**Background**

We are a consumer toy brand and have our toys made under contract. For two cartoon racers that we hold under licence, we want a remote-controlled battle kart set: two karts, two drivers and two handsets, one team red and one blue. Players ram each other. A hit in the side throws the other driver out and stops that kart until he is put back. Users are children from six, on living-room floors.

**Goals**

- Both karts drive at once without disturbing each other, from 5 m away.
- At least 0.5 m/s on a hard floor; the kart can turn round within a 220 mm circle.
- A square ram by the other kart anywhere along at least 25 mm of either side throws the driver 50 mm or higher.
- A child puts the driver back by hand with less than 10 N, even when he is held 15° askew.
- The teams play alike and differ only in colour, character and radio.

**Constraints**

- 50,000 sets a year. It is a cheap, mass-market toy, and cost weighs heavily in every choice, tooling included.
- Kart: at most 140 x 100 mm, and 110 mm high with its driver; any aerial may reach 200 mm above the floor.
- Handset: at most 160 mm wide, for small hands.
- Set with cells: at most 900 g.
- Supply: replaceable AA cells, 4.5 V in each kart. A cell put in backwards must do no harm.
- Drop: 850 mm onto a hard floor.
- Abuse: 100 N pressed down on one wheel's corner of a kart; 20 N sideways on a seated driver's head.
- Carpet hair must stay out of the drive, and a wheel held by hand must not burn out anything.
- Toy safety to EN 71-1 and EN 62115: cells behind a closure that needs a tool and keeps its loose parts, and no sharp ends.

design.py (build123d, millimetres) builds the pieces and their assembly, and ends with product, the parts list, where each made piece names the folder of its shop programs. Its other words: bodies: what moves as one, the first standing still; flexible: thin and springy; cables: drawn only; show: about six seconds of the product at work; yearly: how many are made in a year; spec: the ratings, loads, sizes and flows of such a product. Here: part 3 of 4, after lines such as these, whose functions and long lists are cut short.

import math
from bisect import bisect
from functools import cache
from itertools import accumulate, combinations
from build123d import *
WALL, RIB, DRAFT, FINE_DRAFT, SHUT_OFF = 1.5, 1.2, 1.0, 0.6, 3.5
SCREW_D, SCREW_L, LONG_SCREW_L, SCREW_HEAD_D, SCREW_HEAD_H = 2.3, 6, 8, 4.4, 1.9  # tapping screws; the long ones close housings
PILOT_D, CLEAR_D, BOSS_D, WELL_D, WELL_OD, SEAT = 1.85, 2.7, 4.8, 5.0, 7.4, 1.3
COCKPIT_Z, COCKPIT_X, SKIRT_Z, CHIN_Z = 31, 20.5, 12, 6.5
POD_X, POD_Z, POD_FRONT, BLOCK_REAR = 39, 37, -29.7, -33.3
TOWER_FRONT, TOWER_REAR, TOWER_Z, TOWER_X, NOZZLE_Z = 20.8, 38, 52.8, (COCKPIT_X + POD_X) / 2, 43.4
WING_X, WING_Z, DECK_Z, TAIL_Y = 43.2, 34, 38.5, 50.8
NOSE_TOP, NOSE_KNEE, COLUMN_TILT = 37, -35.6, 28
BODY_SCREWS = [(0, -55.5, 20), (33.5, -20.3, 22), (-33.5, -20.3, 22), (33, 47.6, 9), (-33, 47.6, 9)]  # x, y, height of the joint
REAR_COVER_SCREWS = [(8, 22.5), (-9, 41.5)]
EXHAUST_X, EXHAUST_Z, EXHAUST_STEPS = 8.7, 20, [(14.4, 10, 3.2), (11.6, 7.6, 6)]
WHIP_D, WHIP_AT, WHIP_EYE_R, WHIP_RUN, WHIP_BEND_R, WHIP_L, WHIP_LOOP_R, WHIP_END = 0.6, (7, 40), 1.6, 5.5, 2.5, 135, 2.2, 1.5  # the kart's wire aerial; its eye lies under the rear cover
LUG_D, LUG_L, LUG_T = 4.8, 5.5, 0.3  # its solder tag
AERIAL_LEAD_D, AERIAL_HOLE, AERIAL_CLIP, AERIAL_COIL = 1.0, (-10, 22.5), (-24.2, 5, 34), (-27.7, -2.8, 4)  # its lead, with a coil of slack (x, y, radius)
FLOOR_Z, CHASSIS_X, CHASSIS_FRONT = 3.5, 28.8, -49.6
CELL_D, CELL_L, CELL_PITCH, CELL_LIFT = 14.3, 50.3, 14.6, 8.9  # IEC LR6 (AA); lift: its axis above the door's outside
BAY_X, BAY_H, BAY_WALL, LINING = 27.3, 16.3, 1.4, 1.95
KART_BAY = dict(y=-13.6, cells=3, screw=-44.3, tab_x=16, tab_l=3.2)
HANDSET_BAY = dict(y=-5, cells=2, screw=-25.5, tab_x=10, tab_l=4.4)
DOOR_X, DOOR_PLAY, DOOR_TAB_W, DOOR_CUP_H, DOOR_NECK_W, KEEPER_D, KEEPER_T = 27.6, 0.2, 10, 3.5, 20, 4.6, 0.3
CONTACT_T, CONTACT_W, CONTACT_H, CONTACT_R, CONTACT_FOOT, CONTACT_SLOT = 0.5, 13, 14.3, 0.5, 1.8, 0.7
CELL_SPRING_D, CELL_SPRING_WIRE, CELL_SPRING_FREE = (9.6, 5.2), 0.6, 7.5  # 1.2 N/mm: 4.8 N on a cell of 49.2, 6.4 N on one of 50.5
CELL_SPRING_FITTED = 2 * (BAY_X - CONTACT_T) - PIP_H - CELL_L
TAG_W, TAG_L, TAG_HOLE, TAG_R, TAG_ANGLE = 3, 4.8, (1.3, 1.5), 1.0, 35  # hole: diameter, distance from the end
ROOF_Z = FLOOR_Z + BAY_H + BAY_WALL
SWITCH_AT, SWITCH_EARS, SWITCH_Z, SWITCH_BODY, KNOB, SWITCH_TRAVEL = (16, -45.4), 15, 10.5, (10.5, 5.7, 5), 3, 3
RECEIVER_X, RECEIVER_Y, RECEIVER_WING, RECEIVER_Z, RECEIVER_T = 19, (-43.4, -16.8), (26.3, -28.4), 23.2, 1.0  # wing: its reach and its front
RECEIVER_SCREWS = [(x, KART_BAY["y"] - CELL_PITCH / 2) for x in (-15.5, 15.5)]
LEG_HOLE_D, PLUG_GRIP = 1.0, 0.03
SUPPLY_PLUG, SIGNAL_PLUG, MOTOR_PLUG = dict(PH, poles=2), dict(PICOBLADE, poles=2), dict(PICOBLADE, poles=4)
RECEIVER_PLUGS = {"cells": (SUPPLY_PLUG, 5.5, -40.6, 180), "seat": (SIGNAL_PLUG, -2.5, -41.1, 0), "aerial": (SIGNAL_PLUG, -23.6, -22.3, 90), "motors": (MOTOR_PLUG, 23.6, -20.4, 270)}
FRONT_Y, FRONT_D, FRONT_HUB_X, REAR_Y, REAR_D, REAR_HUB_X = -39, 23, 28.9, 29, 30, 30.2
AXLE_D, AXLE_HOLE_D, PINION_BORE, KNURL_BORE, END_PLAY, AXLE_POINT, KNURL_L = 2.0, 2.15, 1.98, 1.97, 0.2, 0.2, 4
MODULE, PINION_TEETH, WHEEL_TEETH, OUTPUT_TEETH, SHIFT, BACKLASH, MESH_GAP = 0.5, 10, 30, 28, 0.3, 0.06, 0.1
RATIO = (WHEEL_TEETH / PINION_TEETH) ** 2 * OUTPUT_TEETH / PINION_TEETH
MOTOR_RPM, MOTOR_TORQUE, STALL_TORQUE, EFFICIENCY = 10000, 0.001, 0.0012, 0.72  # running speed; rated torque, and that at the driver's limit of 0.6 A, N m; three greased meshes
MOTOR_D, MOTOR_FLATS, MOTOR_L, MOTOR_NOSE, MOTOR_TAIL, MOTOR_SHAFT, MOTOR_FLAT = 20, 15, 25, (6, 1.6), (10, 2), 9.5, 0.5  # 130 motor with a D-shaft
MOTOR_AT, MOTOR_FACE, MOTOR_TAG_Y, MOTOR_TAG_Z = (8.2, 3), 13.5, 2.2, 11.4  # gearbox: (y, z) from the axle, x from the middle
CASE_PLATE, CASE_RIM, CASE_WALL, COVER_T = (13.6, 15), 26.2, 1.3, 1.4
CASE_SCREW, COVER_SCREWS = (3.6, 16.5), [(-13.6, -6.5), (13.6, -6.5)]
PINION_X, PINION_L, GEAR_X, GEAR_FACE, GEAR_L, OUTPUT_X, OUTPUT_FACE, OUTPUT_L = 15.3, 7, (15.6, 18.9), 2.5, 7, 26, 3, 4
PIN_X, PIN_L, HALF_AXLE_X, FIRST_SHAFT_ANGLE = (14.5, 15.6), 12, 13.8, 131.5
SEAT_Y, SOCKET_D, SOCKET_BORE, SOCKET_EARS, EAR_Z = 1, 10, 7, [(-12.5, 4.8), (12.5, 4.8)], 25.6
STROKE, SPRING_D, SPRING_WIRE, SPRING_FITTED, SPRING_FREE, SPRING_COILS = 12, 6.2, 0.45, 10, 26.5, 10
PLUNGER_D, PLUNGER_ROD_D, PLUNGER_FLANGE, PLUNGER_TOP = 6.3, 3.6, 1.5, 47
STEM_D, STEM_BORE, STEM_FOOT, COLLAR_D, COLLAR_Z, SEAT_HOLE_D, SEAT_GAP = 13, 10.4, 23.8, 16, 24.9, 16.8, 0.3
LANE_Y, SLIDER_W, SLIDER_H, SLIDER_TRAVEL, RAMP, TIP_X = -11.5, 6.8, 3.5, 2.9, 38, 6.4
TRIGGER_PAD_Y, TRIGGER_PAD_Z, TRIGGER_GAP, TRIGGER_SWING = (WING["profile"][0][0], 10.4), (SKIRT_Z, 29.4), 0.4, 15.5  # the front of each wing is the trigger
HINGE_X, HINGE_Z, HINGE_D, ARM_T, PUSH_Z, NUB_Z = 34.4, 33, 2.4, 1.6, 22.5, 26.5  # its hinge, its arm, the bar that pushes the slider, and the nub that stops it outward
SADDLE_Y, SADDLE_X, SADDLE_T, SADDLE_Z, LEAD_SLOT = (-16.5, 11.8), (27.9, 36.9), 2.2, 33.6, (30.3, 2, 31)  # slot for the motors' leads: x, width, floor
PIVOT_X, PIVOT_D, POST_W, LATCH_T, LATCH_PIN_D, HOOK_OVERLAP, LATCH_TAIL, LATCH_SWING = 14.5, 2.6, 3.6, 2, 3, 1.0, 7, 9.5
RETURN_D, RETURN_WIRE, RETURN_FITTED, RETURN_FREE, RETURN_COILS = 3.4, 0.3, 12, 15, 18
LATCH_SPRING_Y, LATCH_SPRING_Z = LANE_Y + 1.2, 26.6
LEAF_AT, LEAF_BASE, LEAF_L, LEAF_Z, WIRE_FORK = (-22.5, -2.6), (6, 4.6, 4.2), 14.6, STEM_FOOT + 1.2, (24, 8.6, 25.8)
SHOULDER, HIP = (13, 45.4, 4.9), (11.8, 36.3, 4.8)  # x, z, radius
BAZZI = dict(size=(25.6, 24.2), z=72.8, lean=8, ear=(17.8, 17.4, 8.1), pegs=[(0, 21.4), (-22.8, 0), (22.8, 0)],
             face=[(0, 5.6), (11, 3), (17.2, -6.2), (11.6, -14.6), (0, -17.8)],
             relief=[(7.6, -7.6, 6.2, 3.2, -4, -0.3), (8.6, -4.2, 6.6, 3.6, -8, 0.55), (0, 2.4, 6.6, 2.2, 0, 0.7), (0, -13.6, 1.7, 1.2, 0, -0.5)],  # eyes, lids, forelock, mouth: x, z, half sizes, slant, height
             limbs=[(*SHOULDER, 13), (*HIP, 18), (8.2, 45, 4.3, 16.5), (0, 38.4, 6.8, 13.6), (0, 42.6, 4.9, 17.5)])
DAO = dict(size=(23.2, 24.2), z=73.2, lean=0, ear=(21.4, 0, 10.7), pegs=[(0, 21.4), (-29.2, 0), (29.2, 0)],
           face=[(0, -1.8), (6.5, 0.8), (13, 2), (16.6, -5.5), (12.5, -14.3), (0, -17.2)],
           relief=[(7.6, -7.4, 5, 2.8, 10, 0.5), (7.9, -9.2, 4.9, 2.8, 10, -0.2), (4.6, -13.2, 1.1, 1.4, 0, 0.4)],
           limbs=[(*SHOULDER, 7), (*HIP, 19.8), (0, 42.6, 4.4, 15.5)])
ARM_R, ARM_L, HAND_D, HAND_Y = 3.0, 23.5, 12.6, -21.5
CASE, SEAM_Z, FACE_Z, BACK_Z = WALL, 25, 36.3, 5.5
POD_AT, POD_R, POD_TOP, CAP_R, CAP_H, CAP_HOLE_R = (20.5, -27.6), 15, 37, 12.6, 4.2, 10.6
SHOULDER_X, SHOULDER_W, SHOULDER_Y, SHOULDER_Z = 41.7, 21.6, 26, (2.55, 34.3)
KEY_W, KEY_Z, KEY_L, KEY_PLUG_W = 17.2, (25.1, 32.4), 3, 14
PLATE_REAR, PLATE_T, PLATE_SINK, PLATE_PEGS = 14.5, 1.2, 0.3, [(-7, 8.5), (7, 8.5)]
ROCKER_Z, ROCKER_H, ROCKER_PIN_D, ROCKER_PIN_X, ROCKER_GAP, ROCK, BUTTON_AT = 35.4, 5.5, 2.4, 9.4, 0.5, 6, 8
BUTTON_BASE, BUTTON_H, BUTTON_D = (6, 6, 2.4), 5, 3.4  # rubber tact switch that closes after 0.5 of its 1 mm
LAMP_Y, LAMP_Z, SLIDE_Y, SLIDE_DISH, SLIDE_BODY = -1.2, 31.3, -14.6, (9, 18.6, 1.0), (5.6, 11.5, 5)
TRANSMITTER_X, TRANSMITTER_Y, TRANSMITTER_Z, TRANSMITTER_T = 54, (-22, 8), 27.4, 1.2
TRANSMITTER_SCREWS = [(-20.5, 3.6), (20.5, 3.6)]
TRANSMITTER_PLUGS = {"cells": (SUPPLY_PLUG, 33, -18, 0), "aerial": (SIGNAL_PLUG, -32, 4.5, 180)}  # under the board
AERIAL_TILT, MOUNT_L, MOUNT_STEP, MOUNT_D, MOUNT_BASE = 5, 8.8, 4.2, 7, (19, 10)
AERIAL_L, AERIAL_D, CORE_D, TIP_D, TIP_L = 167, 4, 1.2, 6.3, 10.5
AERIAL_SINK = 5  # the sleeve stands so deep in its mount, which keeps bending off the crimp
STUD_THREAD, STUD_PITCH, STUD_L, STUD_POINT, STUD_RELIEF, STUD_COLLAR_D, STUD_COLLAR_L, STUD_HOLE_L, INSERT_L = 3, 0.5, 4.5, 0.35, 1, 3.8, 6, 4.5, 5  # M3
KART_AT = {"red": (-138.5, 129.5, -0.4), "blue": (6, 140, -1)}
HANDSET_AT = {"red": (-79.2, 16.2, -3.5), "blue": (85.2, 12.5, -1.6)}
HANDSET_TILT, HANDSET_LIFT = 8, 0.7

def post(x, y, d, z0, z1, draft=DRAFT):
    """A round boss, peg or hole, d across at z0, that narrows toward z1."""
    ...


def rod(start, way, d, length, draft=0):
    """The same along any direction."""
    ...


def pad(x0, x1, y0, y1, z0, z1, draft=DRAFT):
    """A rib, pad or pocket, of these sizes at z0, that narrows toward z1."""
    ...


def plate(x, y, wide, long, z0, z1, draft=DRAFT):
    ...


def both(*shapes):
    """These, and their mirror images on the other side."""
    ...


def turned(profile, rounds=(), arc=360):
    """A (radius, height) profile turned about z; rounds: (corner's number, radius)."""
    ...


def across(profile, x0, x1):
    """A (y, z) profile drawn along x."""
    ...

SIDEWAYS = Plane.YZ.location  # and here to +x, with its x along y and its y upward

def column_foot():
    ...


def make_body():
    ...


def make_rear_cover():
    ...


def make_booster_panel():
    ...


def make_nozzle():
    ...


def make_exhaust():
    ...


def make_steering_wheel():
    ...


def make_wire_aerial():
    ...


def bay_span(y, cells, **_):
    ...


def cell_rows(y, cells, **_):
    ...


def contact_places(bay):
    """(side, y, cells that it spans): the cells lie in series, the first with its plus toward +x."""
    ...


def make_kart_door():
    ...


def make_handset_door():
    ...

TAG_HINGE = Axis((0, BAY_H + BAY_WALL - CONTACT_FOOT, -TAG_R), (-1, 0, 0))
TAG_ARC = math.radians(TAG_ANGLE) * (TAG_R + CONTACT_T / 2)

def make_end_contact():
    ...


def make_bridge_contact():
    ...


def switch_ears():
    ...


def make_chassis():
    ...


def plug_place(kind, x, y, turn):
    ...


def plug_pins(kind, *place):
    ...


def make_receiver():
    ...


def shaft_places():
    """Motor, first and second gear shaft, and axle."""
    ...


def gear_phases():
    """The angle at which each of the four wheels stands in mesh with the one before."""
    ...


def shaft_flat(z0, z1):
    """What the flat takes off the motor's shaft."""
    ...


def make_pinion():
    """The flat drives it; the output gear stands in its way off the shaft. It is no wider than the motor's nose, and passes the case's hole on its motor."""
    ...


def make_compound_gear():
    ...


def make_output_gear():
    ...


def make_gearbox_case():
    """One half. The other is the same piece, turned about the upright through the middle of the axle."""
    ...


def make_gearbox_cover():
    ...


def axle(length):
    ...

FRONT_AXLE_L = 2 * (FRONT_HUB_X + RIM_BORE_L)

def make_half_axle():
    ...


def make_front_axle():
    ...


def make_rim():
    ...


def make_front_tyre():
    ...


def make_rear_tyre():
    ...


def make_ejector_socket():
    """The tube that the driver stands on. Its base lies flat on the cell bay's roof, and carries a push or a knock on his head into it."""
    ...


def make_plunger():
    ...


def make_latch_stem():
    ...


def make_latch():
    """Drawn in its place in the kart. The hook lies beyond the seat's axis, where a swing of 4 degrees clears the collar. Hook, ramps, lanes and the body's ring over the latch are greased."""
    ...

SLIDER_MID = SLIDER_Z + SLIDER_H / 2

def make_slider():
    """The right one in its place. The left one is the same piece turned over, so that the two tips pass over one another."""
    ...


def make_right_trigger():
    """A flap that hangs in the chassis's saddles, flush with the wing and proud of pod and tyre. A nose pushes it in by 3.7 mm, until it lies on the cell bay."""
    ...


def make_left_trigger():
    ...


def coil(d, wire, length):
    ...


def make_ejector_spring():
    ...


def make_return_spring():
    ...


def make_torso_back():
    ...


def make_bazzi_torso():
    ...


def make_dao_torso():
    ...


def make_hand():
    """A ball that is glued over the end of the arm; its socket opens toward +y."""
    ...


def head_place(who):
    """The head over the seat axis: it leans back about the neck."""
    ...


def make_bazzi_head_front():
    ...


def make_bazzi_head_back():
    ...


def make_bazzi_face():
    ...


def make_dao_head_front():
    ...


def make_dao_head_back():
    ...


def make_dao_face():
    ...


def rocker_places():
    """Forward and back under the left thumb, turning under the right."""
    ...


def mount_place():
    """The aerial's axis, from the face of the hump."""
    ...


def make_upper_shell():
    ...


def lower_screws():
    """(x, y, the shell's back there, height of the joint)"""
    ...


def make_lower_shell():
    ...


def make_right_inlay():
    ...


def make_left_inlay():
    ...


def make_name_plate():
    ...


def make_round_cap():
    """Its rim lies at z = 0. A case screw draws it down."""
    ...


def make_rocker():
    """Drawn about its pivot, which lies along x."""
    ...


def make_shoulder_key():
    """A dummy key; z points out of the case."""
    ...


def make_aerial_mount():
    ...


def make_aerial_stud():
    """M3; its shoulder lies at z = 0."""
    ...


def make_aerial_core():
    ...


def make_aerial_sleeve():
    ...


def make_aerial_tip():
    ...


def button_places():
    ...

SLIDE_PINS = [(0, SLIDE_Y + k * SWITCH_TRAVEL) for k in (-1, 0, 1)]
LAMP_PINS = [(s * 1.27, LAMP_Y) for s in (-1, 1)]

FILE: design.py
@cache
def make_transmitter():
    with BuildPart() as board:
        with BuildSketch() as plan:
            with Locations((0, sum(TRANSMITTER_Y) / 2)):
                Rectangle(2 * TRANSMITTER_X, TRANSMITTER_Y[1] - TRANSMITTER_Y[0])
            chamfer(plan.vertices(), 5)
            with Locations(*TRANSMITTER_SCREWS):
                Circle(CLEAR_D / 2, mode=Mode.SUBTRACT)
            with Locations(*SLIDE_PINS, *LAMP_PINS):
                Circle(LEG_HOLE_D / 2, mode=Mode.SUBTRACT)
            for kind, *place in TRANSMITTER_PLUGS.values():
                with Locations(*plug_pins(kind, *place)):
                    Circle(kind["hole"] / 2, mode=Mode.SUBTRACT)
        extrude(amount=TRANSMITTER_T)
    return board.part


# ================================================================ bought parts
def tapping_screw(length):
    r, head = SCREW_D / 2, SCREW_HEAD_D / 2
    with BuildPart() as screw:
        add(turned([(0, -length), (0.25, -length), (r, 1.84 - length), (r, 0), (head, 0), (head, 1.1), (1.45, SCREW_HEAD_H), (0, SCREW_HEAD_H)]))
        add([plate(0, 0, wide, long, SCREW_HEAD_H, 0.9, 20) for wide, long in ((2.3, 0.9), (0.9, 2.3))], mode=Mode.SUBTRACT)
    return screw.part


@cache
def make_screw():
    return tapping_screw(SCREW_L)


@cache
def make_long_screw():
    return tapping_screw(LONG_SCREW_L)


@cache
def make_screw_keeper():
    """A thin washer that grips the thread, and keeps a door's screw on its door."""
    return coil(KEEPER_D, (KEEPER_D - SCREW_D) / 2, KEEPER_T)


@cache
def make_solder_tag():
    with BuildPart() as lug:
        with BuildSketch():
            Circle(LUG_D / 2)
            with Locations((-LUG_L / 2, 0)):
                SlotOverall(LUG_L + 0.4, 2.2)
            Circle(SCREW_D / 2 + 0.15, mode=Mode.SUBTRACT)
        extrude(amount=LUG_T)
    return lug.part


@cache
def make_cell():
    r, shoulder = CELL_D / 2, CELL_L - 1.2
    with BuildPart() as cell:
        add(turned([(0, 0), (r - 0.4, 0), (r, 0.5), (r, shoulder - 0.5), (r - 0.4, shoulder), (2.55, shoulder), (2.55, CELL_L), (0, CELL_L)]))
    return cell.part


@cache
def make_cell_spring():
    (base, top), wire, high = (d / 2 for d in CELL_SPRING_D), CELL_SPRING_WIRE, CELL_SPRING_FITTED
    with BuildPart() as spring:
        add(turned([(base - wire, 0), (base, 0), (base, wire), (top, high), (top - wire, high), (top - wire, high - wire)]))
    return spring.part


def plug_block(kind, z0, z1, less=0):
    """A connector's outline, less its wall; its first pin is on the z axis."""
    return pad(less - kind["end"], (kind["poles"] - 1) * kind["pitch"] + kind["end"] - less, kind["sides"][0] + less, kind["sides"][1] - less, z0, z1, 0)


def plug_housing(kind, grip=PLUG_GRIP):
    """A plug as it stands in its socket, with the rib that keys it."""
    with BuildPart() as plug:
        add([plug_block(kind, 1.4, kind["high"], kind["wall"] - grip / 2), plug_block(kind, kind["high"], kind["mated"])])
        add(pad(0, (kind["poles"] - 1) * kind["pitch"], kind["sides"][0], 0, 2.4, kind["high"], 0))
    return plug.part


def plug_socket(kind):
    with BuildPart() as socket:
        add(plug_block(kind, 0, kind["high"]))
        add(plug_housing(kind, 0), mode=Mode.SUBTRACT)
        add([plate(k * kind["pitch"], 0, kind["pin"], kind["pin"], 0, -kind["tail"], 0) for k in range(kind["poles"])])
    return socket.part


@cache
def make_supply_socket():
    return plug_socket(SUPPLY_PLUG)


@cache
def make_supply_plug():
    return plug_housing(SUPPLY_PLUG)


@cache
def make_signal_socket():
    return plug_socket(SIGNAL_PLUG)


@cache
def make_signal_plug():
    return plug_housing(SIGNAL_PLUG)


@cache
def make_motor_socket():
    return plug_socket(MOTOR_PLUG)


@cache
def make_motor_plug():
    return plug_housing(MOTOR_PLUG)


@cache
def make_gear_pin():
    return axle(PIN_L)


@cache
def make_motor():
    """The can with its end bell and two solder tags; the shaft leaves along z, the flats face x."""
    with BuildPart() as can:
        with BuildSketch():
            Circle(MOTOR_D / 2)
            Rectangle(MOTOR_FLATS, MOTOR_D, mode=Mode.INTERSECT)
        extrude(amount=-MOTOR_L)
        add([post(0, 0, MOTOR_NOSE[0], 0, MOTOR_NOSE[1], 0), post(0, 0, MOTOR_TAIL[0], -MOTOR_L, -MOTOR_L - MOTOR_TAIL[1], 0)])
        add(both(pad(MOTOR_TAG_Y - 0.75, MOTOR_TAG_Y + 0.75, 9, MOTOR_TAG_Z, -MOTOR_L + 1.5, -MOTOR_L + 1.8, 0)))
        add(post(0, 0, AXLE_D + 0.06, -MOTOR_L - 1.05, MOTOR_NOSE[1], 0), mode=Mode.SUBTRACT)
        add(post(0, 0, 13.4, -MOTOR_L + 4, -3, 0), mode=Mode.SUBTRACT)
    return can.part


@cache
def make_motor_rotor():
    with BuildPart() as rotor:
        add(Pos(0, 0, -MOTOR_L - 1) * axle(MOTOR_L + 1 + MOTOR_SHAFT))
        add(post(0, 0, 12.8, -MOTOR_L + 4.15, -3.15, 0))
        add(shaft_flat(PINION_X + 0.5 - MOTOR_FACE, MOTOR_SHAFT), mode=Mode.SUBTRACT)
    return rotor.part


@cache
def make_motor_capacitor():
    """A ceramic disc that lies over the can, with its legs on the tags; in the motor's frame."""
    y, z = MOTOR_TAG_Z - 0.55, -MOTOR_L + 1.8
    with BuildPart() as disc:
        add(rod((0, y - 0.8, z + 4), (0, 1, 0), 4.2, 1.6))
        add(both(rod((MOTOR_TAG_Y - 0.45, y, z), (0, 0, 1), 0.5, 4)))
    return disc.part


def slide_switch(wide, long, high, along):
    """A switch's housing under z = 0, with the room of its slider."""
    with BuildPart() as housing:
        add(plate(0, 0, wide, long, 0, -high, 0))
        add([plate(0, 0, *(KNOB + 0.1 + SWITCH_TRAVEL * a for a in along), 0, -1, 0), plate(0, 0, *(KNOB + 1.1 + SWITCH_TRAVEL * a for a in along), -0.5, -2.1, 0)], mode=Mode.SUBTRACT)
    return housing.part


def switch_slider(length):
    with BuildPart() as slider:
        add([plate(0, 0, KNOB, KNOB, -1, length, 0), plate(0, 0, KNOB + 1, KNOB + 1, -0.55, -2.05, 0)])
    return slider.part


@cache
def make_kart_switch():
    with BuildPart() as switch:
        add(slide_switch(*SWITCH_BODY, (1, 0)))
        for s in (-1, 1):
            add(pad(s * SWITCH_BODY[0] / 2, s * (SWITCH_EARS / 2 + 2.2), -2.4, 2.4, 0, -0.5, 0))
            add(post(s * SWITCH_EARS / 2, 0, CLEAR_D - 0.2, 0, -0.5, 0), mode=Mode.SUBTRACT)
        add([plate(k * SWITCH_TRAVEL, 0, 0.4, 1.4, -SWITCH_BODY[2], -SWITCH_BODY[2] - 2.5, 0) for k in (-1, 0, 1)])
    return switch.part


@cache
def make_kart_switch_knob():
    return switch_slider(SWITCH_Z - FLOOR_Z + 1)


@cache
def make_handset_switch():
    with BuildPart() as switch:
        add(slide_switch(*SLIDE_BODY, (0, 1)))
        add([plate(x, y - SLIDE_Y, 0.7, 0.4, -SLIDE_BODY[2], -SLIDE_BODY[2] - 2.8, 0) for x, y in SLIDE_PINS])
    return switch.part


@cache
def make_handset_switch_knob():
    return switch_slider(3.8)


def blade(length, drop, thick):
    """A leaf of the seat switch, as the driver's stem holds it down."""
    x, z, fall = LEAF_BASE[0] / 2, LEAF_Z - ROOF_Z - drop, (LEAF_Z - STEM_FOOT - 0.2) * length / LEAF_L
    return across([(x, z), (x + length, z - fall), (x + length, z - fall + thick), (x, z + thick)], -1.2, 1.2).rotate(Axis.Z, -90)


@cache
def make_seat_switch():
    """A leaf switch: its block, solder tags and second leaf."""
    long, wide, high = LEAF_BASE
    with BuildPart() as switch:
        add(plate(0, 0, long, wide, 0, high, 0))
        add(blade(LEAF_L - 5, 0.2, 0.2))
        add([plate(s * 1.6, 0, 0.3, 1.6, high, high + 1.6, 0) for s in (-1, 1)])
    return switch.part


@cache
def make_seat_switch_leaf():
    with BuildPart() as leaf:
        add(blade(LEAF_L, 0, 0.1))
    return leaf.part


@cache
def make_key_switch():
    with BuildPart() as base:
        add(plate(0, 0, *BUTTON_BASE[:2], 0, BUTTON_BASE[2], 0))
    return base.part


@cache
def make_key_switch_button():
    z, r = BUTTON_BASE[2], BUTTON_D / 2
    with BuildPart() as button:
        add(turned([(0, z + 1), (r - 0.4, z + 1), (r + 0.5, z), (r + 1.1, z), (r, z + 1.3), (r, BUTTON_H), (0, BUTTON_H)]))
    return button.part


@cache
def make_lamp():
    with BuildPart() as led:
        add(turned([(0, 0), (1.9, 0), (1.9, 1), (1.5, 1), (1.5, 5.2), (0, 5.2)], [(4, 1.4)]))
        add([plate(x, 0, 0.46, 0.5, 0, -4, 0) for x, _ in LAMP_PINS])
    return led.part


@cache
def make_aerial_socket():
    with BuildPart() as insert:
        add(post(0, 0, STUD_THREAD + 1, 0, -INSERT_L, 0))
        Hole(STUD_THREAD / 2)
    return insert.part


# ================================================================ places; right and left are as seen from the front
RED_KART, BLUE_KART = KARTS = [Pos(x, y) * Rot(0, 0, heading) for x, y, heading in KART_AT.values()]
RED_HANDSET, BLUE_HANDSET = HANDSETS = [Pos(x, y, HANDSET_LIFT) * Rot(0, 0, heading) * Rot(-HANDSET_TILT, 0, 0) for x, y, heading in HANDSET_AT.values()]
SIDES, FROM_BELOW, SEAT_AXIS, FIGURE = (1, -1), Rot(180, 0, 0), Pos(0, SEAT_Y), Pos(0, SEAT_Y, SEAT_GAP)
DRIVE_SIDES = [Pos(0, REAR_Y, REAR_D / 2) * Rot(0, 0, turn) * SIDEWAYS for turn in (0, 180)]
DRIVES = [kart * side for kart in KARTS for side in DRIVE_SIDES]
GEAR_SHAFTS = shaft_places()[1:3]
PINION_PHASE, *GEAR_PHASES, OUTPUT_PHASE = gear_phases()
MOTOR_PLACE = Pos(*MOTOR_AT, MOTOR_FACE)
REAR_HUBS = [Pos(s * REAR_HUB_X, REAR_Y, REAR_D / 2) * Rot(0, 90 * s, 0) for s in SIDES]
FRONT_HUBS = [Pos(s * FRONT_HUB_X, FRONT_Y, FRONT_D / 2) * Rot(0, 90 * s, 0) for s in SIDES]
PANELS = [Pos(s * TOWER_X, TOWER_FRONT, COCKPIT_Z) * Rot(-DRAFT, 0, 0) * Pos(0, 0, POD_Z + 0.1 - COCKPIT_Z) for s in SIDES]
NOZZLES = [Pos(s * TOWER_X, TOWER_REAR, COCKPIT_Z) * Rot(DRAFT, 0, 0) * Pos(0, 0, NOZZLE_Z - COCKPIT_Z) * Rot(-90, 0, 0) for s in SIDES]
EXHAUST_PLACE = Pos(0, TAIL_Y, COCKPIT_Z) * Rot(DRAFT, 0, 0) * Pos(0, 0, EXHAUST_Z - COCKPIT_Z) * Rot(90, 180, 0)
COLUMN_PLACE = Pos(column_foot()) * Rot(-COLUMN_TILT, 0, 0)
RETURN_SPRINGS = [*[Pos(s * (PIVOT_X + POST_W / 2), LANE_Y, SLIDER_MID) * Rot(0, 90 * s, 0) for s in SIDES], Pos(PIVOT_X + LATCH_TAIL, LATCH_SPRING_Y, LATCH_SPRING_Z) * Rot(-90, 0, 0)]
SWITCH_PLACE, LEAF_PLACE = Pos(*SWITCH_AT, SWITCH_Z) * FROM_BELOW, Pos(*LEAF_AT, ROOF_Z)
BAZZI_HEAD, DAO_HEAD = RED_KART * FIGURE * head_place(BAZZI), BLUE_KART * FIGURE * head_place(DAO)
BOARD_TOP = TRANSMITTER_Z + TRANSMITTER_T
SLIDE_PLACE = Pos(0, SLIDE_Y, BOARD_TOP + SLIDE_BODY[2])
ROCKERS = [p * Pos(0, 0, ROCKER_Z) for p in rocker_places()]
CAPS = [Pos(s * POD_AT[0], POD_AT[1], POD_TOP) for s in (-1, 1)]

KEYS = [Pos(s * SHOULDER_X, SHOULDER_Y, SEAM_Z) * Rot(DRAFT, 0, 0) * Pos(0, 0, sum(KEY_Z) / 2 - SEAM_Z) * Rot(-90, 0, 0) for s in SIDES]
NAME_PLACE, AERIAL_FOOT = Pos(0, 0, FACE_Z - PLATE_SINK), mount_place() * Pos(0, 0, MOUNT_L - AERIAL_SINK)
SLIDERS = [Pos(), Pos(0, 0, 2 * SLIDER_MID) * Rot(0, 180, 0)]
KART_SOCKETS = {use: Pos(0, 0, RECEIVER_Z + RECEIVER_T) * plug_place(*plug) for use, plug in RECEIVER_PLUGS.items()}
HANDSET_SOCKETS = {use: Pos(0, 0, TRANSMITTER_Z) * plug_place(*plug) * FROM_BELOW for use, plug in TRANSMITTER_PLUGS.items()}
SUPPLY_SOCKETS = [k * KART_SOCKETS["cells"] for k in KARTS] + [h * HANDSET_SOCKETS["cells"] for h in HANDSETS]
SIGNAL_SOCKETS = [k * KART_SOCKETS[use] for k in KARTS for use in ("seat", "aerial")] + [h * HANDSET_SOCKETS["aerial"] for h in HANDSETS]
MOTOR_SOCKETS = [k * KART_SOCKETS["motors"] for k in KARTS]
BAYS = [(kart, KART_BAY, FLOOR_Z) for kart in KARTS] + [(handset, HANDSET_BAY, BACK_Z) for handset in HANDSETS]


def cells(bay, z):
    return [Pos(-(-1) ** k * (BAY_X - CONTACT_T - CELL_SPRING_FITTED), y, z + CELL_LIFT) * Rot(0, 90 * (-1) ** k, 0) for k, y in enumerate(cell_rows(**bay))]


def contacts(bay, z, cells_spanned):
    return [Plane((s * BAY_X, y, z + CONTACT_FOOT), x_dir=(0, -s, 0), z_dir=(-s, 0, 0)).location for s, y, span in contact_places(bay) if span == cells_spanned]


if __name__ == "__main__":
    screw, long_screw = make_screw(), make_long_screw()
    assembly = Compound(children=[
        RED_KART * make_body(),  # Red body-1
        BLUE_KART * make_body(),  # Blue body-1
        *[k * make_chassis() for k in KARTS],  # Chassis
        *[k * make_rear_cover() for k in KARTS],  # Rear cover
        *[k * Pos(*p, DECK_Z - SEAT) * FROM_BELOW * screw for k in KARTS for p in REAR_COVER_SCREWS],  # Deck screw
        *[k * p * make_booster_panel() for k in KARTS for p in PANELS],  # Booster panel
        *[k * p * make_nozzle() for k in KARTS for p in NOZZLES],  # Nozzle
        *[k * EXHAUST_PLACE * make_exhaust() for k in KARTS],  # Exhaust
        *[k * COLUMN_PLACE * make_steering_wheel() for k in KARTS],  # Steering wheel
        *[k * COLUMN_PLACE * Pos(0, 0, -WALL) * FROM_BELOW * screw for k in KARTS],  # Column screw
        *[k * Pos(*WHIP_AT, DECK_Z + WHIP_D / 2) * make_wire_aerial() for k in KARTS],  # Wire aerial
        *[k * Pos(*WHIP_AT, DECK_Z + WHIP_D) * make_solder_tag() for k in KARTS],  # Solder tag
        *[k * Pos(*WHIP_AT, DECK_Z + WHIP_D + LUG_T) * screw for k in KARTS],  # Aerial screw
        *[k * Pos(x, y, joint - SEAT) * FROM_BELOW * long_screw for k in KARTS for x, y, joint in BODY_SCREWS],  # Body screw
        *[k * Pos(0, 0, FLOOR_Z) * make_kart_door() for k in KARTS],  # Kart door
        RED_KART * Pos(0, 0, RECEIVER_Z) * make_receiver(),  # Red receiver-1
        BLUE_KART * Pos(0, 0, RECEIVER_Z) * make_receiver(),  # Blue receiver-1
        *[k * Pos(*p, RECEIVER_Z + RECEIVER_T) * screw for k in KARTS for p in RECEIVER_SCREWS],  # Receiver screw
        *[k * SWITCH_PLACE * make_kart_switch() for k in KARTS],  # Kart switch
        *[k * SWITCH_PLACE * Pos(SWITCH_TRAVEL / 2, 0) * make_kart_switch_knob() for k in KARTS],  # Kart switch knob
        *[k * Pos(*p, SWITCH_Z + 0.5) * screw for k in KARTS for p in switch_ears()],  # Switch screw
        *[k * LEAF_PLACE * make_seat_switch() for k in KARTS],  # Seat switch
        *[k * LEAF_PLACE * make_seat_switch_leaf() for k in KARTS],  # Seat switch leaf
        *[d * make_gearbox_case() for d in DRIVES],  # Gearbox case
        *[d * make_gearbox_cover() for d in DRIVES],  # Gearbox cover
        *[d * Pos(*CASE_SCREW, 0.7 + SEAT) * long_screw for d in DRIVES],  # Gearbox screw
        *[d * Pos(*p, CASE_RIM + COVER_T) * long_screw for d in DRIVES for p in COVER_SCREWS],  # Cover screw
        *[d * MOTOR_PLACE * make_motor() for d in DRIVES],  # Motor
        *[d * MOTOR_PLACE * make_motor_rotor() for d in DRIVES],  # Motor rotor
        *[d * MOTOR_PLACE * make_motor_capacitor() for d in DRIVES],  # Motor capacitor
        *[d * Pos(*MOTOR_AT, PINION_X) * Rot(0, 0, PINION_PHASE) * make_pinion() for d in DRIVES],  # Pinion
        *[d * Pos(*p, x) * make_gear_pin() for d in DRIVES for p, x in zip(GEAR_SHAFTS, PIN_X)],  # Gear pin
        *[d * Pos(*p, x) * Rot(0, 0, a) * make_compound_gear() for d in DRIVES for p, x, a in zip(GEAR_SHAFTS, GEAR_X, GEAR_PHASES)],  # Compound gear
        *[d * Pos(0, 0, OUTPUT_X) * Rot(0, 0, OUTPUT_PHASE) * make_output_gear() for d in DRIVES],  # Output gear
        *[d * Pos(0, 0, HALF_AXLE_X) * make_half_axle() for d in DRIVES],  # Half axle
        *[k * Pos(-FRONT_AXLE_L / 2, FRONT_Y, FRONT_D / 2) * SIDEWAYS * make_front_axle() for k in KARTS],  # Front axle
        *[k * p * make_rim() for k in KARTS for p in REAR_HUBS + FRONT_HUBS],  # Rim
        *[k * p * make_rear_tyre() for k in KARTS for p in REAR_HUBS],  # Rear tyre
        *[k * p * make_front_tyre() for k in KARTS for p in FRONT_HUBS],  # Front tyre
        *[k * SEAT_AXIS * make_ejector_socket() for k in KARTS],  # Ejector socket
        *[k * Pos(*p, EAR_Z + SEAT) * screw for k in KARTS for p in SOCKET_EARS],  # Socket screw
        *[k * SEAT_AXIS * make_plunger() for k in KARTS],  # Plunger
        *[k * Pos(0, SEAT_Y, ROOF_Z) * make_ejector_spring() for k in KARTS],  # Ejector spring
        *[k * make_latch() for k in KARTS],  # Latch
        *[k * p * make_slider() for k in KARTS for p in SLIDERS],  # Slider
        RED_KART * make_right_trigger(),  # Red right trigger-1
        RED_KART * make_left_trigger(),  # Red left trigger-1
        BLUE_KART * make_right_trigger(),  # Blue right trigger-1
        BLUE_KART * make_left_trigger(),  # Blue left trigger-1
        *[k * p * make_return_spring() for k in KARTS for p in RETURN_SPRINGS],  # Return spring
        *[k * SEAT_AXIS * make_latch_stem() for k in KARTS],  # Latch stem
        RED_KART * FIGURE * make_bazzi_torso(),  # Red torso front-1
        RED_KART * FIGURE * make_torso_back(),  # Red torso back-1
        BAZZI_HEAD * make_bazzi_head_front(),  # Red head front-1
        BAZZI_HEAD * make_bazzi_head_back(),  # Red head back-1
        BAZZI_HEAD * make_bazzi_face(),  # Red face-1
        BLUE_KART * FIGURE * make_dao_torso(),  # Blue torso front-1
        BLUE_KART * FIGURE * make_torso_back(),  # Blue torso back-1
        DAO_HEAD * make_dao_head_front(),  # Blue head front-1
        DAO_HEAD * make_dao_head_back(),  # Blue head back-1
        DAO_HEAD * make_dao_face(),  # Blue face-1
        *[BLUE_KART * FIGURE * Pos(s * SHOULDER[0], HAND_Y, SHOULDER[1]) * make_hand() for s in SIDES],  # Hand
        *[h * make_upper_shell() for h in HANDSETS],  # Upper shell
        *[h * make_lower_shell() for h in HANDSETS],  # Lower shell
        *[h * Pos(x, y, joint - SEAT) * FROM_BELOW * long_screw for h in HANDSETS for x, y, _, joint in lower_screws()],  # Shell screw
        *[h * Pos(0, 0, BACK_Z) * make_handset_door() for h in HANDSETS],  # Handset door
        RED_HANDSET * Pos(0, 0, TRANSMITTER_Z) * make_transmitter(),  # Red transmitter-1
        BLUE_HANDSET * Pos(0, 0, TRANSMITTER_Z) * make_transmitter(),  # Blue transmitter-1
        *[h * Pos(*p, TRANSMITTER_Z) * FROM_BELOW * screw for h in HANDSETS for p in TRANSMITTER_SCREWS],  # Transmitter screw
        *[h * p * Pos(0, 0, BOARD_TOP) * make_key_switch() for h in HANDSETS for p in button_places()],  # Key switch
        *[h * p * Pos(0, 0, BOARD_TOP) * make_key_switch_button() for h in HANDSETS for p in button_places()],  # Key switch button
        *[h * SLIDE_PLACE * make_handset_switch() for h in HANDSETS],  # Handset switch
        *[h * SLIDE_PLACE * Pos(0, -SWITCH_TRAVEL / 2) * make_handset_switch_knob() for h in HANDSETS],  # Handset switch knob
        *[h * Pos(0, LAMP_Y, LAMP_Z) * make_lamp() for h in HANDSETS],  # Lamp
        *[RED_HANDSET * p * make_rocker() for p in ROCKERS],  # Red rocker
        *[BLUE_HANDSET * p * make_rocker() for p in ROCKERS],  # Blue rocker
        *[RED_HANDSET * p * make_round_cap() for p in CAPS],  # Red cap
        *[BLUE_HANDSET * p * make_round_cap() for p in CAPS],  # Blue cap
        *[RED_HANDSET * p * make_shoulder_key() for p in KEYS],  # Red shoulder key
        *[BLUE_HANDSET * p * make_shoulder_key() for p in KEYS],  # Blue shoulder key
        RED_HANDSET * make_right_inlay(),  # Red right inlay-1
        RED_HANDSET * make_left_inlay(),  # Red left inlay-1
        BLUE_HANDSET * make_right_inlay(),  # Blue right inlay-1
        BLUE_HANDSET * make_left_inlay(),  # Blue left inlay-1
        RED_HANDSET * NAME_PLACE * make_name_plate(),  # Red name plate-1
        BLUE_HANDSET * NAME_PLACE * make_name_plate(),  # Blue name plate-1
        RED_HANDSET * mount_place() * make_aerial_mount(),  # Red aerial mount-1
        BLUE_HANDSET * mount_place() * make_aerial_mount(),  # Blue aerial mount-1
        *[h * AERIAL_FOOT * Pos(0, 0, -STUD_COLLAR_L) * make_aerial_socket() for h in HANDSETS],  # Aerial socket
        *[h * AERIAL_FOOT * Pos(0, 0, -STUD_COLLAR_L) * make_aerial_stud() for h in HANDSETS],  # Aerial stud
        *[h * AERIAL_FOOT * Pos(0, 0, -STUD_HOLE_L) * make_aerial_core() for h in HANDSETS],  # Aerial core
        *[h * AERIAL_FOOT * make_aerial_sleeve() for h in HANDSETS],  # Aerial sleeve
        *[h * AERIAL_FOOT * Pos(0, 0, AERIAL_L - TIP_L) * make_aerial_tip() for h in HANDSETS],  # Aerial tip
        *[toy * p * make_cell() for toy, bay, z in BAYS for p in cells(bay, z)],  # Cell
        *[toy * p * make_end_contact() for toy, bay, z in BAYS for p in contacts(bay, z, 1)],  # End contact
        *[toy * p * make_bridge_contact() for toy, bay, z in BAYS for p in contacts(bay, z, 2)],  # Bridge contact
        *[toy * p * Pos(0, 0, -CELL_SPRING_FITTED) * make_cell_spring() for toy, bay, z in BAYS for p in cells(bay, z)],  # Cell spring
        *[p * make_supply_socket() for p in SUPPLY_SOCKETS],  # Supply socket
        *[p * make_supply_plug() for p in SUPPLY_SOCKETS],  # Supply plug
        *[p * make_signal_socket() for p in SIGNAL_SOCKETS],  # Signal socket
        *[p * make_signal_plug() for p in SIGNAL_SOCKETS],  # Signal plug
        *[p * make_motor_socket() for p in MOTOR_SOCKETS],  # Motor socket
        *[p * make_motor_plug() for p in MOTOR_SOCKETS],  # Motor plug
        *[toy * Pos(0, bay["screw"], z + DOOR_CUP_H - SEAT) * FROM_BELOW * long_screw for toy, bay, z in BAYS],  # Door screw
        *[toy * Pos(0, bay["screw"], z + DOOR_CUP_H) * make_screw_keeper() for toy, bay, z in BAYS],  # Screw keeper
    ])


# ================================================================ the product; k is 0 for the red toys and 1 for the blue
COLOURS, PAINTS, HANDS = ("Red", "Blue"), ("#c81e28 plastic", "#16409e plastic"), ("right", "left")
X, Y, Z = (1, 0, 0), (0, 1, 0), (0, 0, 1)
BACK, FRONT, LEFT, DOWN = Y, (0, -1, 0), (-1, 0, 0), (0, 0, -1)
LIFT, REVERSE, RUN_UP, RAM, HIT, THROW = 70, 38, 35, 6.2, 2.7, 60
HIT_SWING = 11


def copies(name, k, count=1, after=0):
    """The copies of a piece in the k-th toy or drive, when each has so many."""
    return [f"{name}-{after + k * count + i + 1}" for i in range(count)]


def copy(name, k):
    return copies(name, k)[0]


def spot(place, *point):
    return [round(v, 3) for v in (place * Pos(*point)).position]


def aim(place, direction):
    return [round(v, 5) for v in ((place * Pos(direction)).position - place.position).normalized()]


def put(place, direction, travel, *names):
    return {"put": list(names), "from": aim(place, direction), "travel": travel}


def built(name, *steps):
    return {"group": name, "steps": list(steps)}


def first(*names):
    return {"put": list(names)}


def joint(name, kind, on, place, point, axis, **more):
    return {"name": name, "type": kind, "on": on, "moves": name, "at": spot(place, *point), "axis": aim(place, axis), **more}


def lead(body, place, colour, *points):
    """A 28 AWG wire through these points; the aerials' yellow ones have a thicker coat."""
    path = [Vector(p) for p in points]
    ways = [(b - p).normalized() + (p - a).normalized() for a, p, b in zip([2 * path[0] - path[1], *path], path, [*path[1:], 2 * path[-1] - path[-2]])]
    return {"d": AERIAL_LEAD_D if colour == "yellow" else 0.8, "finish": f"{colour} plastic", "through": [[body, spot(place, p), aim(place, w)] for p, w in zip(path, ways)]}


def pole(plugs, sockets, use, k):
    """Where a wire leaves the k-th pole of a plug."""
    kind = plugs[use][0]
    return [tuple((sockets[use] * Pos(k * kind["pitch"], 0, kind["mated"] + rise)).position) for rise in (0, 0.3)]


def tag(bay, z, pole):
    """The hole in an end contact's tag."""
    hole = Vertex(0, CONTACT_H + TAG_L - TAG_HOLE[1] - TAG_ARC, CONTACT_T / 2).rotate(TAG_HINGE, TAG_ANGLE)
    return tuple((contacts(bay, z, 1)[pole] * Pos(hole.center())).position)


def bay_steps(n, cell_names, springs, bridges, door):
    """The n-th bay: its springs' joins, the steps that make up its contacts and those that fit them, and later cells and door."""
    place, bay, z = BAYS[n]
    plus, minus = copies("End contact", n, 2)
    pairs = list(zip(springs, [*bridges, minus]))
    sprung = [built(f"{strip} with its spring", first(strip), put(place * at, Z, 5, spring)) for (spring, strip), at in zip(pairs, cells(bay, z))]
    swing = {"at": spot(place, 0, bay_span(**bay)[1] + WALL, z + WALL), "axis": aim(place, X), "angle": 8}
    return ([[*pair, "solder"] for pair in pairs], sprung, [put(place, DOWN, 25, strip) for strip in (plus, *[f"@{step['group']}" for step in sprung])],
            [*[put(place, DOWN, 25, piece) for piece in (*cell_names, copy("Screw keeper", n))],
             {"put": [door], "turn": swing, "path": [[mm * v for v in aim(place, way)] for mm, way in ((4.5, (0, -1, -0.14)), (20, DOWN))]}, put(place, DOWN, 15, copy("Door screw", n))])


def drive(k, i):
    """One side of a kart's drive: motor, three greased gear stages and a rear wheel. It runs at about 0.6 m/s; the tyre slips at half the rated torque."""
    n, kart, name = 2 * k + i, f"{COLOURS[k].lower()} kart", f"{COLOURS[k].lower()} {HANDS[i]}"
    place, forward = DRIVES[n], (0, 0, SIDES[i])
    rotor, pinion, output, shaft, tyre = (copy(piece, n) for piece in ("Motor rotor", "Pinion", "Output gear", "Half axle", "Rear tyre"))
    gears, rim = copies("Compound gear", n, 2), copies("Rim", k, 4)[i]
    train = [f"{name} {part}" for part in ("motor", "first gear", "second gear", "wheel")]
    wheels, ratios = [pinion, *gears, output], [WHEEL_TEETH / PINION_TEETH] * 2 + [OUTPUT_TEETH / PINION_TEETH]
    return {
        "bodies": dict(zip(train, [[rotor, pinion], gears[:1], gears[1:], [shaft, output, rim, tyre]])),
        "joins": [[pinion, rotor, "press"], [output, shaft, "press"], [rim, shaft, "press"], [copy("Motor capacitor", n), copy("Motor", n), "solder"],
                  [tyre, rim, "press"]],  # the soft tyre is stretched over the rim
        "joints": [joint(part, "hinge", kart, place, (*p, GEAR_X[1]), forward) for part, p in zip(train, shaft_places())],
        "couples": [{"follows": train[j], "drive": train[j + 1], "ratio": -ratios[j], "between": wheels[j:j + 2]} for j in (2, 1, 0)],
        "drives": [{"joint": train[-1], "by": [copy("Motor", n), rotor], "speed": round(6 * MOTOR_RPM / RATIO),
                    "rated": round(MOTOR_TORQUE * RATIO * EFFICIENCY, 3), "peak": round(STALL_TORQUE * RATIO * EFFICIENCY, 3)}],
    }


def gearbox_steps(k):
    """Pinions, output gears and rims are pressed on outside the gearbox, where an anvil bears the shaft's other end."""
    steps = []
    for n in (2 * k, 2 * k + 1):
        steps += [built(f"motor {n}", first(copy("Motor", n), copy("Motor rotor", n)), put(DRIVES[n], Z, 12, copy("Pinion", n)), put(DRIVES[n], Y, 10, copy("Motor capacitor", n)))]
    steps += [first(copy("Gearbox case", 2 * k)), *[put(KARTS[k], LEFT, 45, part) for part in (f"@motor {2 * k}", f"@motor {2 * k + 1}", copy("Gearbox case", 2 * k + 1))]]
    for n, rim, tyre in zip((2 * k, 2 * k + 1), copies("Rim", k, 4), copies("Rear tyre", k, 2)):
        steps += [built(f"axle {n}", first(copy("Half axle", n)), put(DRIVES[n], DOWN, 20, copy("Output gear", n)), put(DRIVES[n], Z, 20, copy("Gearbox cover", n)), put(DRIVES[n], Z, 15, rim)),
                  put(DRIVES[n], Z, 35, copy("Gearbox screw", n), *copies("Gear pin", n, 2)),
                  *[put(DRIVES[n], Z, 25, part) for part in (*copies("Compound gear", n, 2), f"@axle {n}")],
                  put(DRIVES[n], Z, 20, *copies("Cover screw", n, 2)), put(DRIVES[n], Z, 15, tyre)]
    return steps


def driver(k):
    colour, place, head = COLOURS[k], KARTS[k], (BAZZI_HEAD, DAO_HEAD)[k]
    chest, back, hood, nape, mask = (f"{colour} {part}-1" for part in ("torso front", "torso back", "head front", "head back", "face"))
    stem, hands, name = copy("Latch stem", k), copies("Hand", 0, 2 * k), f"{colour.lower()} driver"
    return {
        "bodies": {name: [stem, chest, back, hood, nape, mask, *hands]},
        "joins": [[a, b, "glue"] for a, b in ((chest, back), (mask, hood), (hood, nape), (hood, chest), (nape, back), *[(hand, chest) for hand in hands])],
        "joints": [joint(name, "slide", f"{colour.lower()} kart", place, (0, SEAT_Y, COCKPIT_Z), Z, range=[0, THROW], comes_out=True,
                         after={f"{colour.lower()} right trigger": TRIGGER_SWING}, holds_by="hand")],
        "order": [built(f"{name}'s hood", first(hood), put(head, BACK, 30, mask)),
                  built(name, first(chest), put(place, BACK, 15, stem), put(place, BACK, 20, back), put(head, FRONT, 30, f"@{name}'s hood"), put(head, BACK, 30, nape),
                        *[put(place, FRONT, 15, hand) for hand in hands]),
                  put(place, Z, THROW, f"@{name}")],
    }


def kart(k):
    colour, place, own = COLOURS[k].lower(), KARTS[k], lambda piece, count=1: copies(piece, k, count)
    name, body, board, triggers = f"{colour} kart", f"{COLOURS[k]} body-1", f"{COLOURS[k]} receiver-1", [f"{COLOURS[k]} {hand} trigger-1" for hand in HANDS]
    chassis, latch, plunger, socket, stem, axle, knob, switch, leaf = (copy(piece, k) for piece in (
        "Chassis", "Latch", "Plunger", "Ejector socket", "Latch stem", "Front axle", "Kart switch knob", "Kart switch", "Seat switch leaf"))
    rims, tyres, returns = own("Rim", 4), own("Rear tyre", 2) + own("Front tyre", 2), own("Return spring", 3)
    trim, strips = [*own("Booster panel", 2), *own("Nozzle", 2), *own("Exhaust"), *own("Steering wheel")], own("End contact", 2) + own("Bridge contact", 2)
    fixed = {"Rear cover": 1, "Deck screw": 2, "Column screw": 1, "Wire aerial": 1, "Solder tag": 1, "Aerial screw": 1, "Body screw": 5, "Kart door": 1, "Door screw": 1, "Screw keeper": 1, "Cell": 3, "Receiver screw": 2,
             "Switch screw": 2, "Seat switch": 1, "Gearbox case": 2, "Gearbox cover": 2, "Gearbox screw": 2, "Cover screw": 4, "Motor": 2, "Motor capacitor": 2, "Gear pin": 4, "Socket screw": 2, "Ejector spring": 1, "Cell spring": 3}
    spring_joins, sprung, contact_steps, cell_steps = bay_steps(k, own("Cell", 3), own("Cell spring", 3), own("Bridge contact", 2), copy("Kart door", k))
    sliders, swings, slides = own("Slider", 2), *[[f"{colour} {hand} {part}" for hand in HANDS] for part in ("trigger", "slider")]
    sockets, plugs = ([*own(f"Supply {half}"), *own(f"Signal {half}", 2), *own(f"Motor {half}")] for half in ("socket", "plug"))
    return {
        "bodies": {name: [chassis, body, board, socket, switch, leaf, *trim, *strips, *returns, *sockets, *plugs, *[c for piece, count in fixed.items() for c in own(piece, count)]],
                   f"{colour} front axle": [axle, *rims[2:], *tyres[2:]], **{part: [piece] for part, piece in zip(swings + slides, triggers + sliders)},
                   f"{colour} latch": [latch], f"{colour} plunger": [plunger], f"{colour} kart switch": [knob]},
        "joins": [*[[piece, body, "glue"] for piece in trim], [copy("Seat switch", k), chassis, "glue"], *spring_joins,
                  *[pair for a, b in zip(sockets, plugs) for pair in ([a, board, "solder"], [b, a, "press"])],
                  *[[strip, chassis, "stake"] for strip in strips],
                  *[pair for rim, tyre in zip(rims[2:], tyres[2:]) for pair in ([rim, axle, "press"], [tyre, rim, "glue"])]],
        "joints": [joint(name, "turn-slide", "blue handset", place, (0, REAR_Y, 0), (BACK, LEFT)[k], about=list(Z), loose=True, after={"red handset": LIFT},
                         range=({"slide": [0, REVERSE], "turn": [-5, 5]}, {"slide": [-RUN_UP, RAM + HIT], "turn": [-90, 0]})[k]),
                   joint(f"{colour} front axle", "hinge", name, place, (0, FRONT_Y, FRONT_D / 2), X),
                   *[joint(swing, "hinge", name, place, (s * HINGE_X, LANE_Y, HINGE_Z), (0, s, 0), range=[0, TRIGGER_SWING]) for s, swing in zip(SIDES, swings)],
                   *[joint(slide, "slide", name, place, (s * PIVOT_X, LANE_Y, SLIDER_MID), (-s, 0, 0), range=[0, SLIDER_TRAVEL]) for s, slide in zip(SIDES, slides)],
                   joint(f"{colour} latch", "hinge", name, place, (PIVOT_X, LANE_Y, COLLAR_Z), Z, range=[0, LATCH_SWING]),
                   joint(f"{colour} plunger", "slide", name, place, (0, SEAT_Y, PLUNGER_TOP), Z, range=[0, STROKE]),
                   joint(f"{colour} kart switch", "slide", name, place, (*SWITCH_AT, SWITCH_Z), LEFT, range=[0, SWITCH_TRAVEL], holds_by=[knob, switch])],
        "stops": [*[{"joint": swing, "at": end, "between": [t, stop]} for swing, t in zip(swings, triggers) for end, stop in ((0, body), (TRIGGER_SWING, chassis))],
                  *[{"joint": slide, "at": end, "between": [slider, chassis]} for slide, slider in zip(slides, sliders) for end in (0, SLIDER_TRAVEL)],
                  {"joint": f"{colour} plunger", "at": STROKE, "between": [plunger, socket]}],
        "followers": [*[{"joint": slide, "between": [slider, t], "toward": -1} for slide, slider, t in zip(slides, sliders, triggers)],
                      {"joint": f"{colour} latch", "between": [latch, *sliders], "toward": -1}, {"joint": f"{colour} plunger", "between": [plunger, stem], "toward": 1}],
        "bends": [[leaf, stem]],
        "springs": [{"copy": copy("Ejector spring", k), "from": [name, spot(place, 0, SEAT_Y, ROOF_Z)], "to": [f"{colour} plunger", spot(place, 0, SEAT_Y, ROOF_Z + SPRING_FITTED)]},
                    *[{"copy": spring, "from": [a, spot(place * p, 0, 0, 0)], "to": [b, spot(place * p, 0, 0, RETURN_FITTED)]}
                      for spring, p, (a, b) in zip(returns, RETURN_SPRINGS, [(name, slides[0]), (name, slides[1]), (f"{colour} latch", name)])]],
        "tools": [{"on": socket, "at": spot(place, 0, SEAT_Y, PLUNGER_TOP), "payload_kg": 0.03}],
        "order": [built(f"{colour} gearbox", *gearbox_steps(k)),
                  *[built(f"{colour} wheel {i}", first(rim), put(place * hub, DOWN, 15, tyre)) for i, (rim, tyre, hub) in enumerate(zip(rims[2:], tyres[2:], FRONT_HUBS))],
                  built(f"{colour} receiver", first(board), put(place, Z, 10, *sockets)), *sprung,
                  built(f"{colour} body", first(body), *[put(place * p, FRONT, 8, piece) for p, piece in zip(PANELS, own("Booster panel", 2))],
                        *[put(place * p, Z, 8, piece) for p, piece in zip(NOZZLES, own("Nozzle", 2))], put(place * EXHAUST_PLACE, FRONT, 20, *own("Exhaust")),
                        put(place * COLUMN_PLACE, Z, 10, *own("Steering wheel")), put(place * COLUMN_PLACE, DOWN, 40, *own("Column screw")),
                        *[put(place, Z, 25, *own(piece)) for piece in ("Wire aerial", "Solder tag", "Aerial screw", "Rear cover")], put(place, DOWN, 40, *own("Deck screw", 2))),
                  built(name, first(chassis), *contact_steps, put(place, Z, 25, switch, knob), put(place, Z, 20, *own("Switch screw", 2)), put(place, X, 80, axle), put(place, Z, 40, f"@{colour} gearbox"),
                        *[put(place * hub, Z, 15, f"@{colour} wheel {i}") for i, hub in enumerate(FRONT_HUBS)],
                        *[put(place, Z, 40, *pieces) for pieces in (own("Ejector spring"), [plunger], [socket], own("Socket screw", 2), [*own("Seat switch"), leaf], sliders[:1], sliders[1:], returns[:2], [latch], returns[2:],
                                                                   triggers, [f"@{colour} receiver"], own("Receiver screw", 2), plugs, [f"@{colour} body"])],
                        put(place, DOWN, 25, *own("Body screw", 5)), *cell_steps),
                  put(place, Z, 60, f"@{name}")],
    }


def handset(k):
    colour, place, own = COLOURS[k].lower(), HANDSETS[k], lambda piece, count=1: copies(piece, k, count)
    name, tinted = f"{colour} handset", lambda piece, count=1: copies(f"{COLOURS[k]} {piece}", 0, count)
    upper, lower, switch, knob, lamp, socket, stud, core, sleeve, tip = (copy(piece, k) for piece in (
        "Upper shell", "Lower shell", "Handset switch", "Handset switch knob", "Lamp", "Aerial socket", "Aerial stud", "Aerial core", "Aerial sleeve", "Aerial tip"))
    rockers, keys, buttons, (mount, board) = tinted("rocker", 2), own("Key switch", 4), own("Key switch button", 4), tinted("aerial mount") + tinted("transmitter")
    inlays, shoulders, caps = tinted("right inlay") + tinted("left inlay") + tinted("name plate"), tinted("shoulder key", 2), tinted("cap", 2)
    cell_names, springs, bridges = copies("Cell", k, 2, after=6), copies("Cell spring", k, 2, after=6), copies("Bridge contact", k, after=4)
    spring_joins, sprung, contact_steps, cell_steps = bay_steps(2 + k, cell_names, springs, bridges, copy("Handset door", k))
    sockets, plugs = ([copy(f"Supply {half}", 2 + k), copy(f"Signal {half}", 4 + k)] for half in ("socket", "plug"))
    thumbs, aerial, strips = [f"{colour} drive rocker", f"{colour} turn rocker"], place * AERIAL_FOOT, copies("End contact", 2 + k, 2) + bridges
    return {
        "bodies": {name: [lower, upper, board, switch, lamp, mount, socket, stud, core, sleeve, tip, *keys, *buttons, *inlays, *shoulders, *caps, *cell_names, *strips, *springs, *sockets, *plugs,
                          *own("Handset door"), copy("Door screw", 2 + k), copy("Screw keeper", 2 + k), *own("Shell screw", 6), *own("Transmitter screw", 2)],
                   **{thumb: [rocker] for thumb, rocker in zip(thumbs, rockers)}, f"{name} switch": [knob]},
        "joins": [*[[piece, upper, "glue"] for piece in (*inlays, *shoulders, mount)], *[[piece, board, "solder"] for piece in (*keys, switch, lamp, *sockets)],
                  *[[plug, its_socket, "press"] for plug, its_socket in zip(plugs, sockets)], *spring_joins,
                  *[[strip, lower, "stake"] for strip in strips],
                  [socket, mount, "press"],  # a knurled insert, melted into its hole with its lead already soldered on
                  [core, stud, "crimp"],
                  [sleeve, core, "glue"], [tip, sleeve, "glue"]],
        "joints": [*[joint(name, "slide", "blue handset", Pos(place.position), (0, 0, 0), Z, range=[0, LIFT], loose=True)][k:],
                   *[joint(thumb, "hinge", name, place * p, (0, 0, 0), X, range=[-ROCK, ROCK]) for thumb, p in zip(thumbs, ROCKERS)],
                   joint(f"{name} switch", "slide", name, place * SLIDE_PLACE, (0, 0, 0), Y, range=[0, SWITCH_TRAVEL], holds_by=[knob, switch])],
        "stops": [{"joint": thumb, "at": end, "between": [rocker, board]} for thumb, rocker in zip(thumbs, rockers) for end in (-ROCK, ROCK)],
        "bends": [[button, rockers[i // 2]] for i, button in enumerate(buttons)],
        "order": [built(f"{colour} transmitter", first(board), *[put(place, Z, 10, *unit) for unit in (*zip(keys, buttons), (switch, knob), (lamp,))], put(place, DOWN, 10, *sockets)), *sprung,
                  built(f"{colour} aerial mount", first(mount), put(aerial, DOWN, 15, socket)),
                  built(f"{colour} aerial", first(stud), put(aerial, Z, 10, core), put(aerial, Z, AERIAL_L, sleeve), put(aerial, Z, 15, tip)),
                  built(f"{colour} lower shell", first(lower), *contact_steps),
                  built(name, first(upper), put(place, Z, 20, *inlays, *caps), *[put(place * p, Z, 8, key) for p, key in zip(KEYS, shoulders)], put(aerial, Z, 15, f"@{colour} aerial mount"),
                        *[put(place, DOWN, 45, *pieces) for pieces in (rockers, [f"@{colour} transmitter"], own("Transmitter screw", 2), plugs, [f"@{colour} lower shell"], own("Shell screw", 6))],
                        *cell_steps, put(aerial, Z, 20, f"@{colour} aerial")),
                  first(f"@{name}") if k else put(Pos(), Z, 60, f"@{name}")],
    }

def kart_wires(k):
    """The motors' leads run through the right pod, the aerial's through the left. Its coil of slack lets the body lie beside the chassis while it is plugged in."""
    plug = lambda use, i: pole(RECEIVER_PLUGS, KART_SOCKETS, use, i)
    switch = lambda i: (SWITCH_AT[0] + i * SWITCH_TRAVEL, SWITCH_AT[1], SWITCH_Z + SWITCH_BODY[2] + 2.5)
    (clip_x, clip_y, clip_z), (coil_x, coil_y, coil_r) = AERIAL_CLIP, AERIAL_COIL
    slack = [tuple(Vector(coil_x, coil_y, clip_z - 0.15 * i) + Vector(coil_r, 0).rotate(Axis.Z, -45 * i)) for i in range(17)]
    wires = [("red", tag(KART_BAY, FLOOR_Z, 0), (27, -29, 25.2), (25.2, -32, 24.6), (24, -35.4, 23), (22, -40, 21), (17.5, -43.4, 20.4), switch(0)),
             ("red", *plug("cells", 0), (5.5, -43.1, 34.8), (5.5, -45.6, 32.4), (6.5, -45.6, 25), (11, -45.6, 20.5), switch(-1)),
             ("black", *plug("cells", 1), (3.5, -38.1, 34.8), (3.5, -35, 33.4), (3.2, -31, 30), (1.6, -25, 28.4), (-2, -19, 28.4), (-12, -16.6, 28.4), (-19, -14, 28.4), (-23.4, -7.4, 28.4), (-27.8, -2.4, 27), tag(KART_BAY, FLOOR_Z, 1)),
             ("yellow", (WHIP_AT[0] - LUG_L + 0.8, WHIP_AT[1], DECK_Z + WHIP_D + LUG_T), (-1, 39, 40), (-6, 33, 40), (-9.6, 26, 40.8), (*AERIAL_HOLE, DECK_Z - WALL / 2), (-10.3, 20.6, 34), (-11, 17.4, 29.6), (-14, 13.4, 28.3),
              (-20.6, 12, 28.3), (-24.2, 10.4, 30.6), (clip_x, clip_y + 2, clip_z - 0.2), AERIAL_CLIP, (clip_x, clip_y - 2, clip_z), *slack, (-23.6, -14, 32), (-23.6, -19.3, 33.2), *plug("aerial", 0)[::-1])]
    for j, colour in enumerate(("red", "blue")):
        s, lane = 2 * j - 1, 1.1 * j
        (x, y, _), _ = start = plug("seat", j)
        wires.append(("white", *start, (x, y + 2.5, 32.4), (x, -35, 30.2), (x + 0.6, -31, 28), (x + 1, -25, 27.4), (-4.6 + lane / 2, -20 + lane, 27.4), (-13, -17.8 + lane, 27.2), (-18.6 + lane, -13, 26.8), (-20.6 + lane, -8, 27),
                      (LEAF_AT[0] + 1.6 * s, LEAF_AT[1] - 2.6, 27.6), (LEAF_AT[0] + 1.6 * s, LEAF_AT[1], ROOF_Z + LEAF_BASE[2] + 1.6)))
        to_motor = ([(8, 12.4 + lane, 28.3), (3 + lane, 16.8, 28.9), (2 + lane, 21.6, 35.2), (1 + lane, 28, 36.1), (-3 + lane, 34 + lane, 35.8), (-8.6, 36.2 + 3 * lane, 33)],
                    [(10.4 + lane, 15.4, 28.2), (10.2 + 1.4 * lane, 17.4 + 2 * lane, 29.6 + lane)])
        for i, way in enumerate(to_motor):
            (x, y, _), _ = start = plug("motors", 2 - 2 * i + j)
            dx, dz = 0.45 * s, 1.5 - 0.9 * i
            wires.append((colour, *start, (x + 2.6, y + 0.2, 31.8 + dz), (LEAD_SLOT[0] - 1.2 + dx, SADDLE_Y[0] - 3.4 - dx, LEAD_SLOT[2] + dz + 0.2), *[(LEAD_SLOT[0] + dx, SADDLE_Y[0] + dy, LEAD_SLOT[2] + dz) for dy in (-0.8, 2)],
                          (29 + dx, -7, 30.6 + dz), (25 + dx, 2.6, 29 + dz), (WIRE_FORK[0] + dx, WIRE_FORK[1] - 1, WIRE_FORK[2] + dz + 0.6), (WIRE_FORK[0] + dx, WIRE_FORK[1] + 1, WIRE_FORK[2] + dz + 0.5),
                          *[(x, 12.6 + dx, 26.8 + dz) for x in (20.4, 14)], *way, tuple((DRIVE_SIDES[i] * MOTOR_PLACE * Pos(s * MOTOR_TAG_Y * SIDES[i], MOTOR_TAG_Z, 1.65 - MOTOR_L)).position)))
    return [lead(f"{COLOURS[k].lower()} kart", KARTS[k], *wire) for wire in wires]
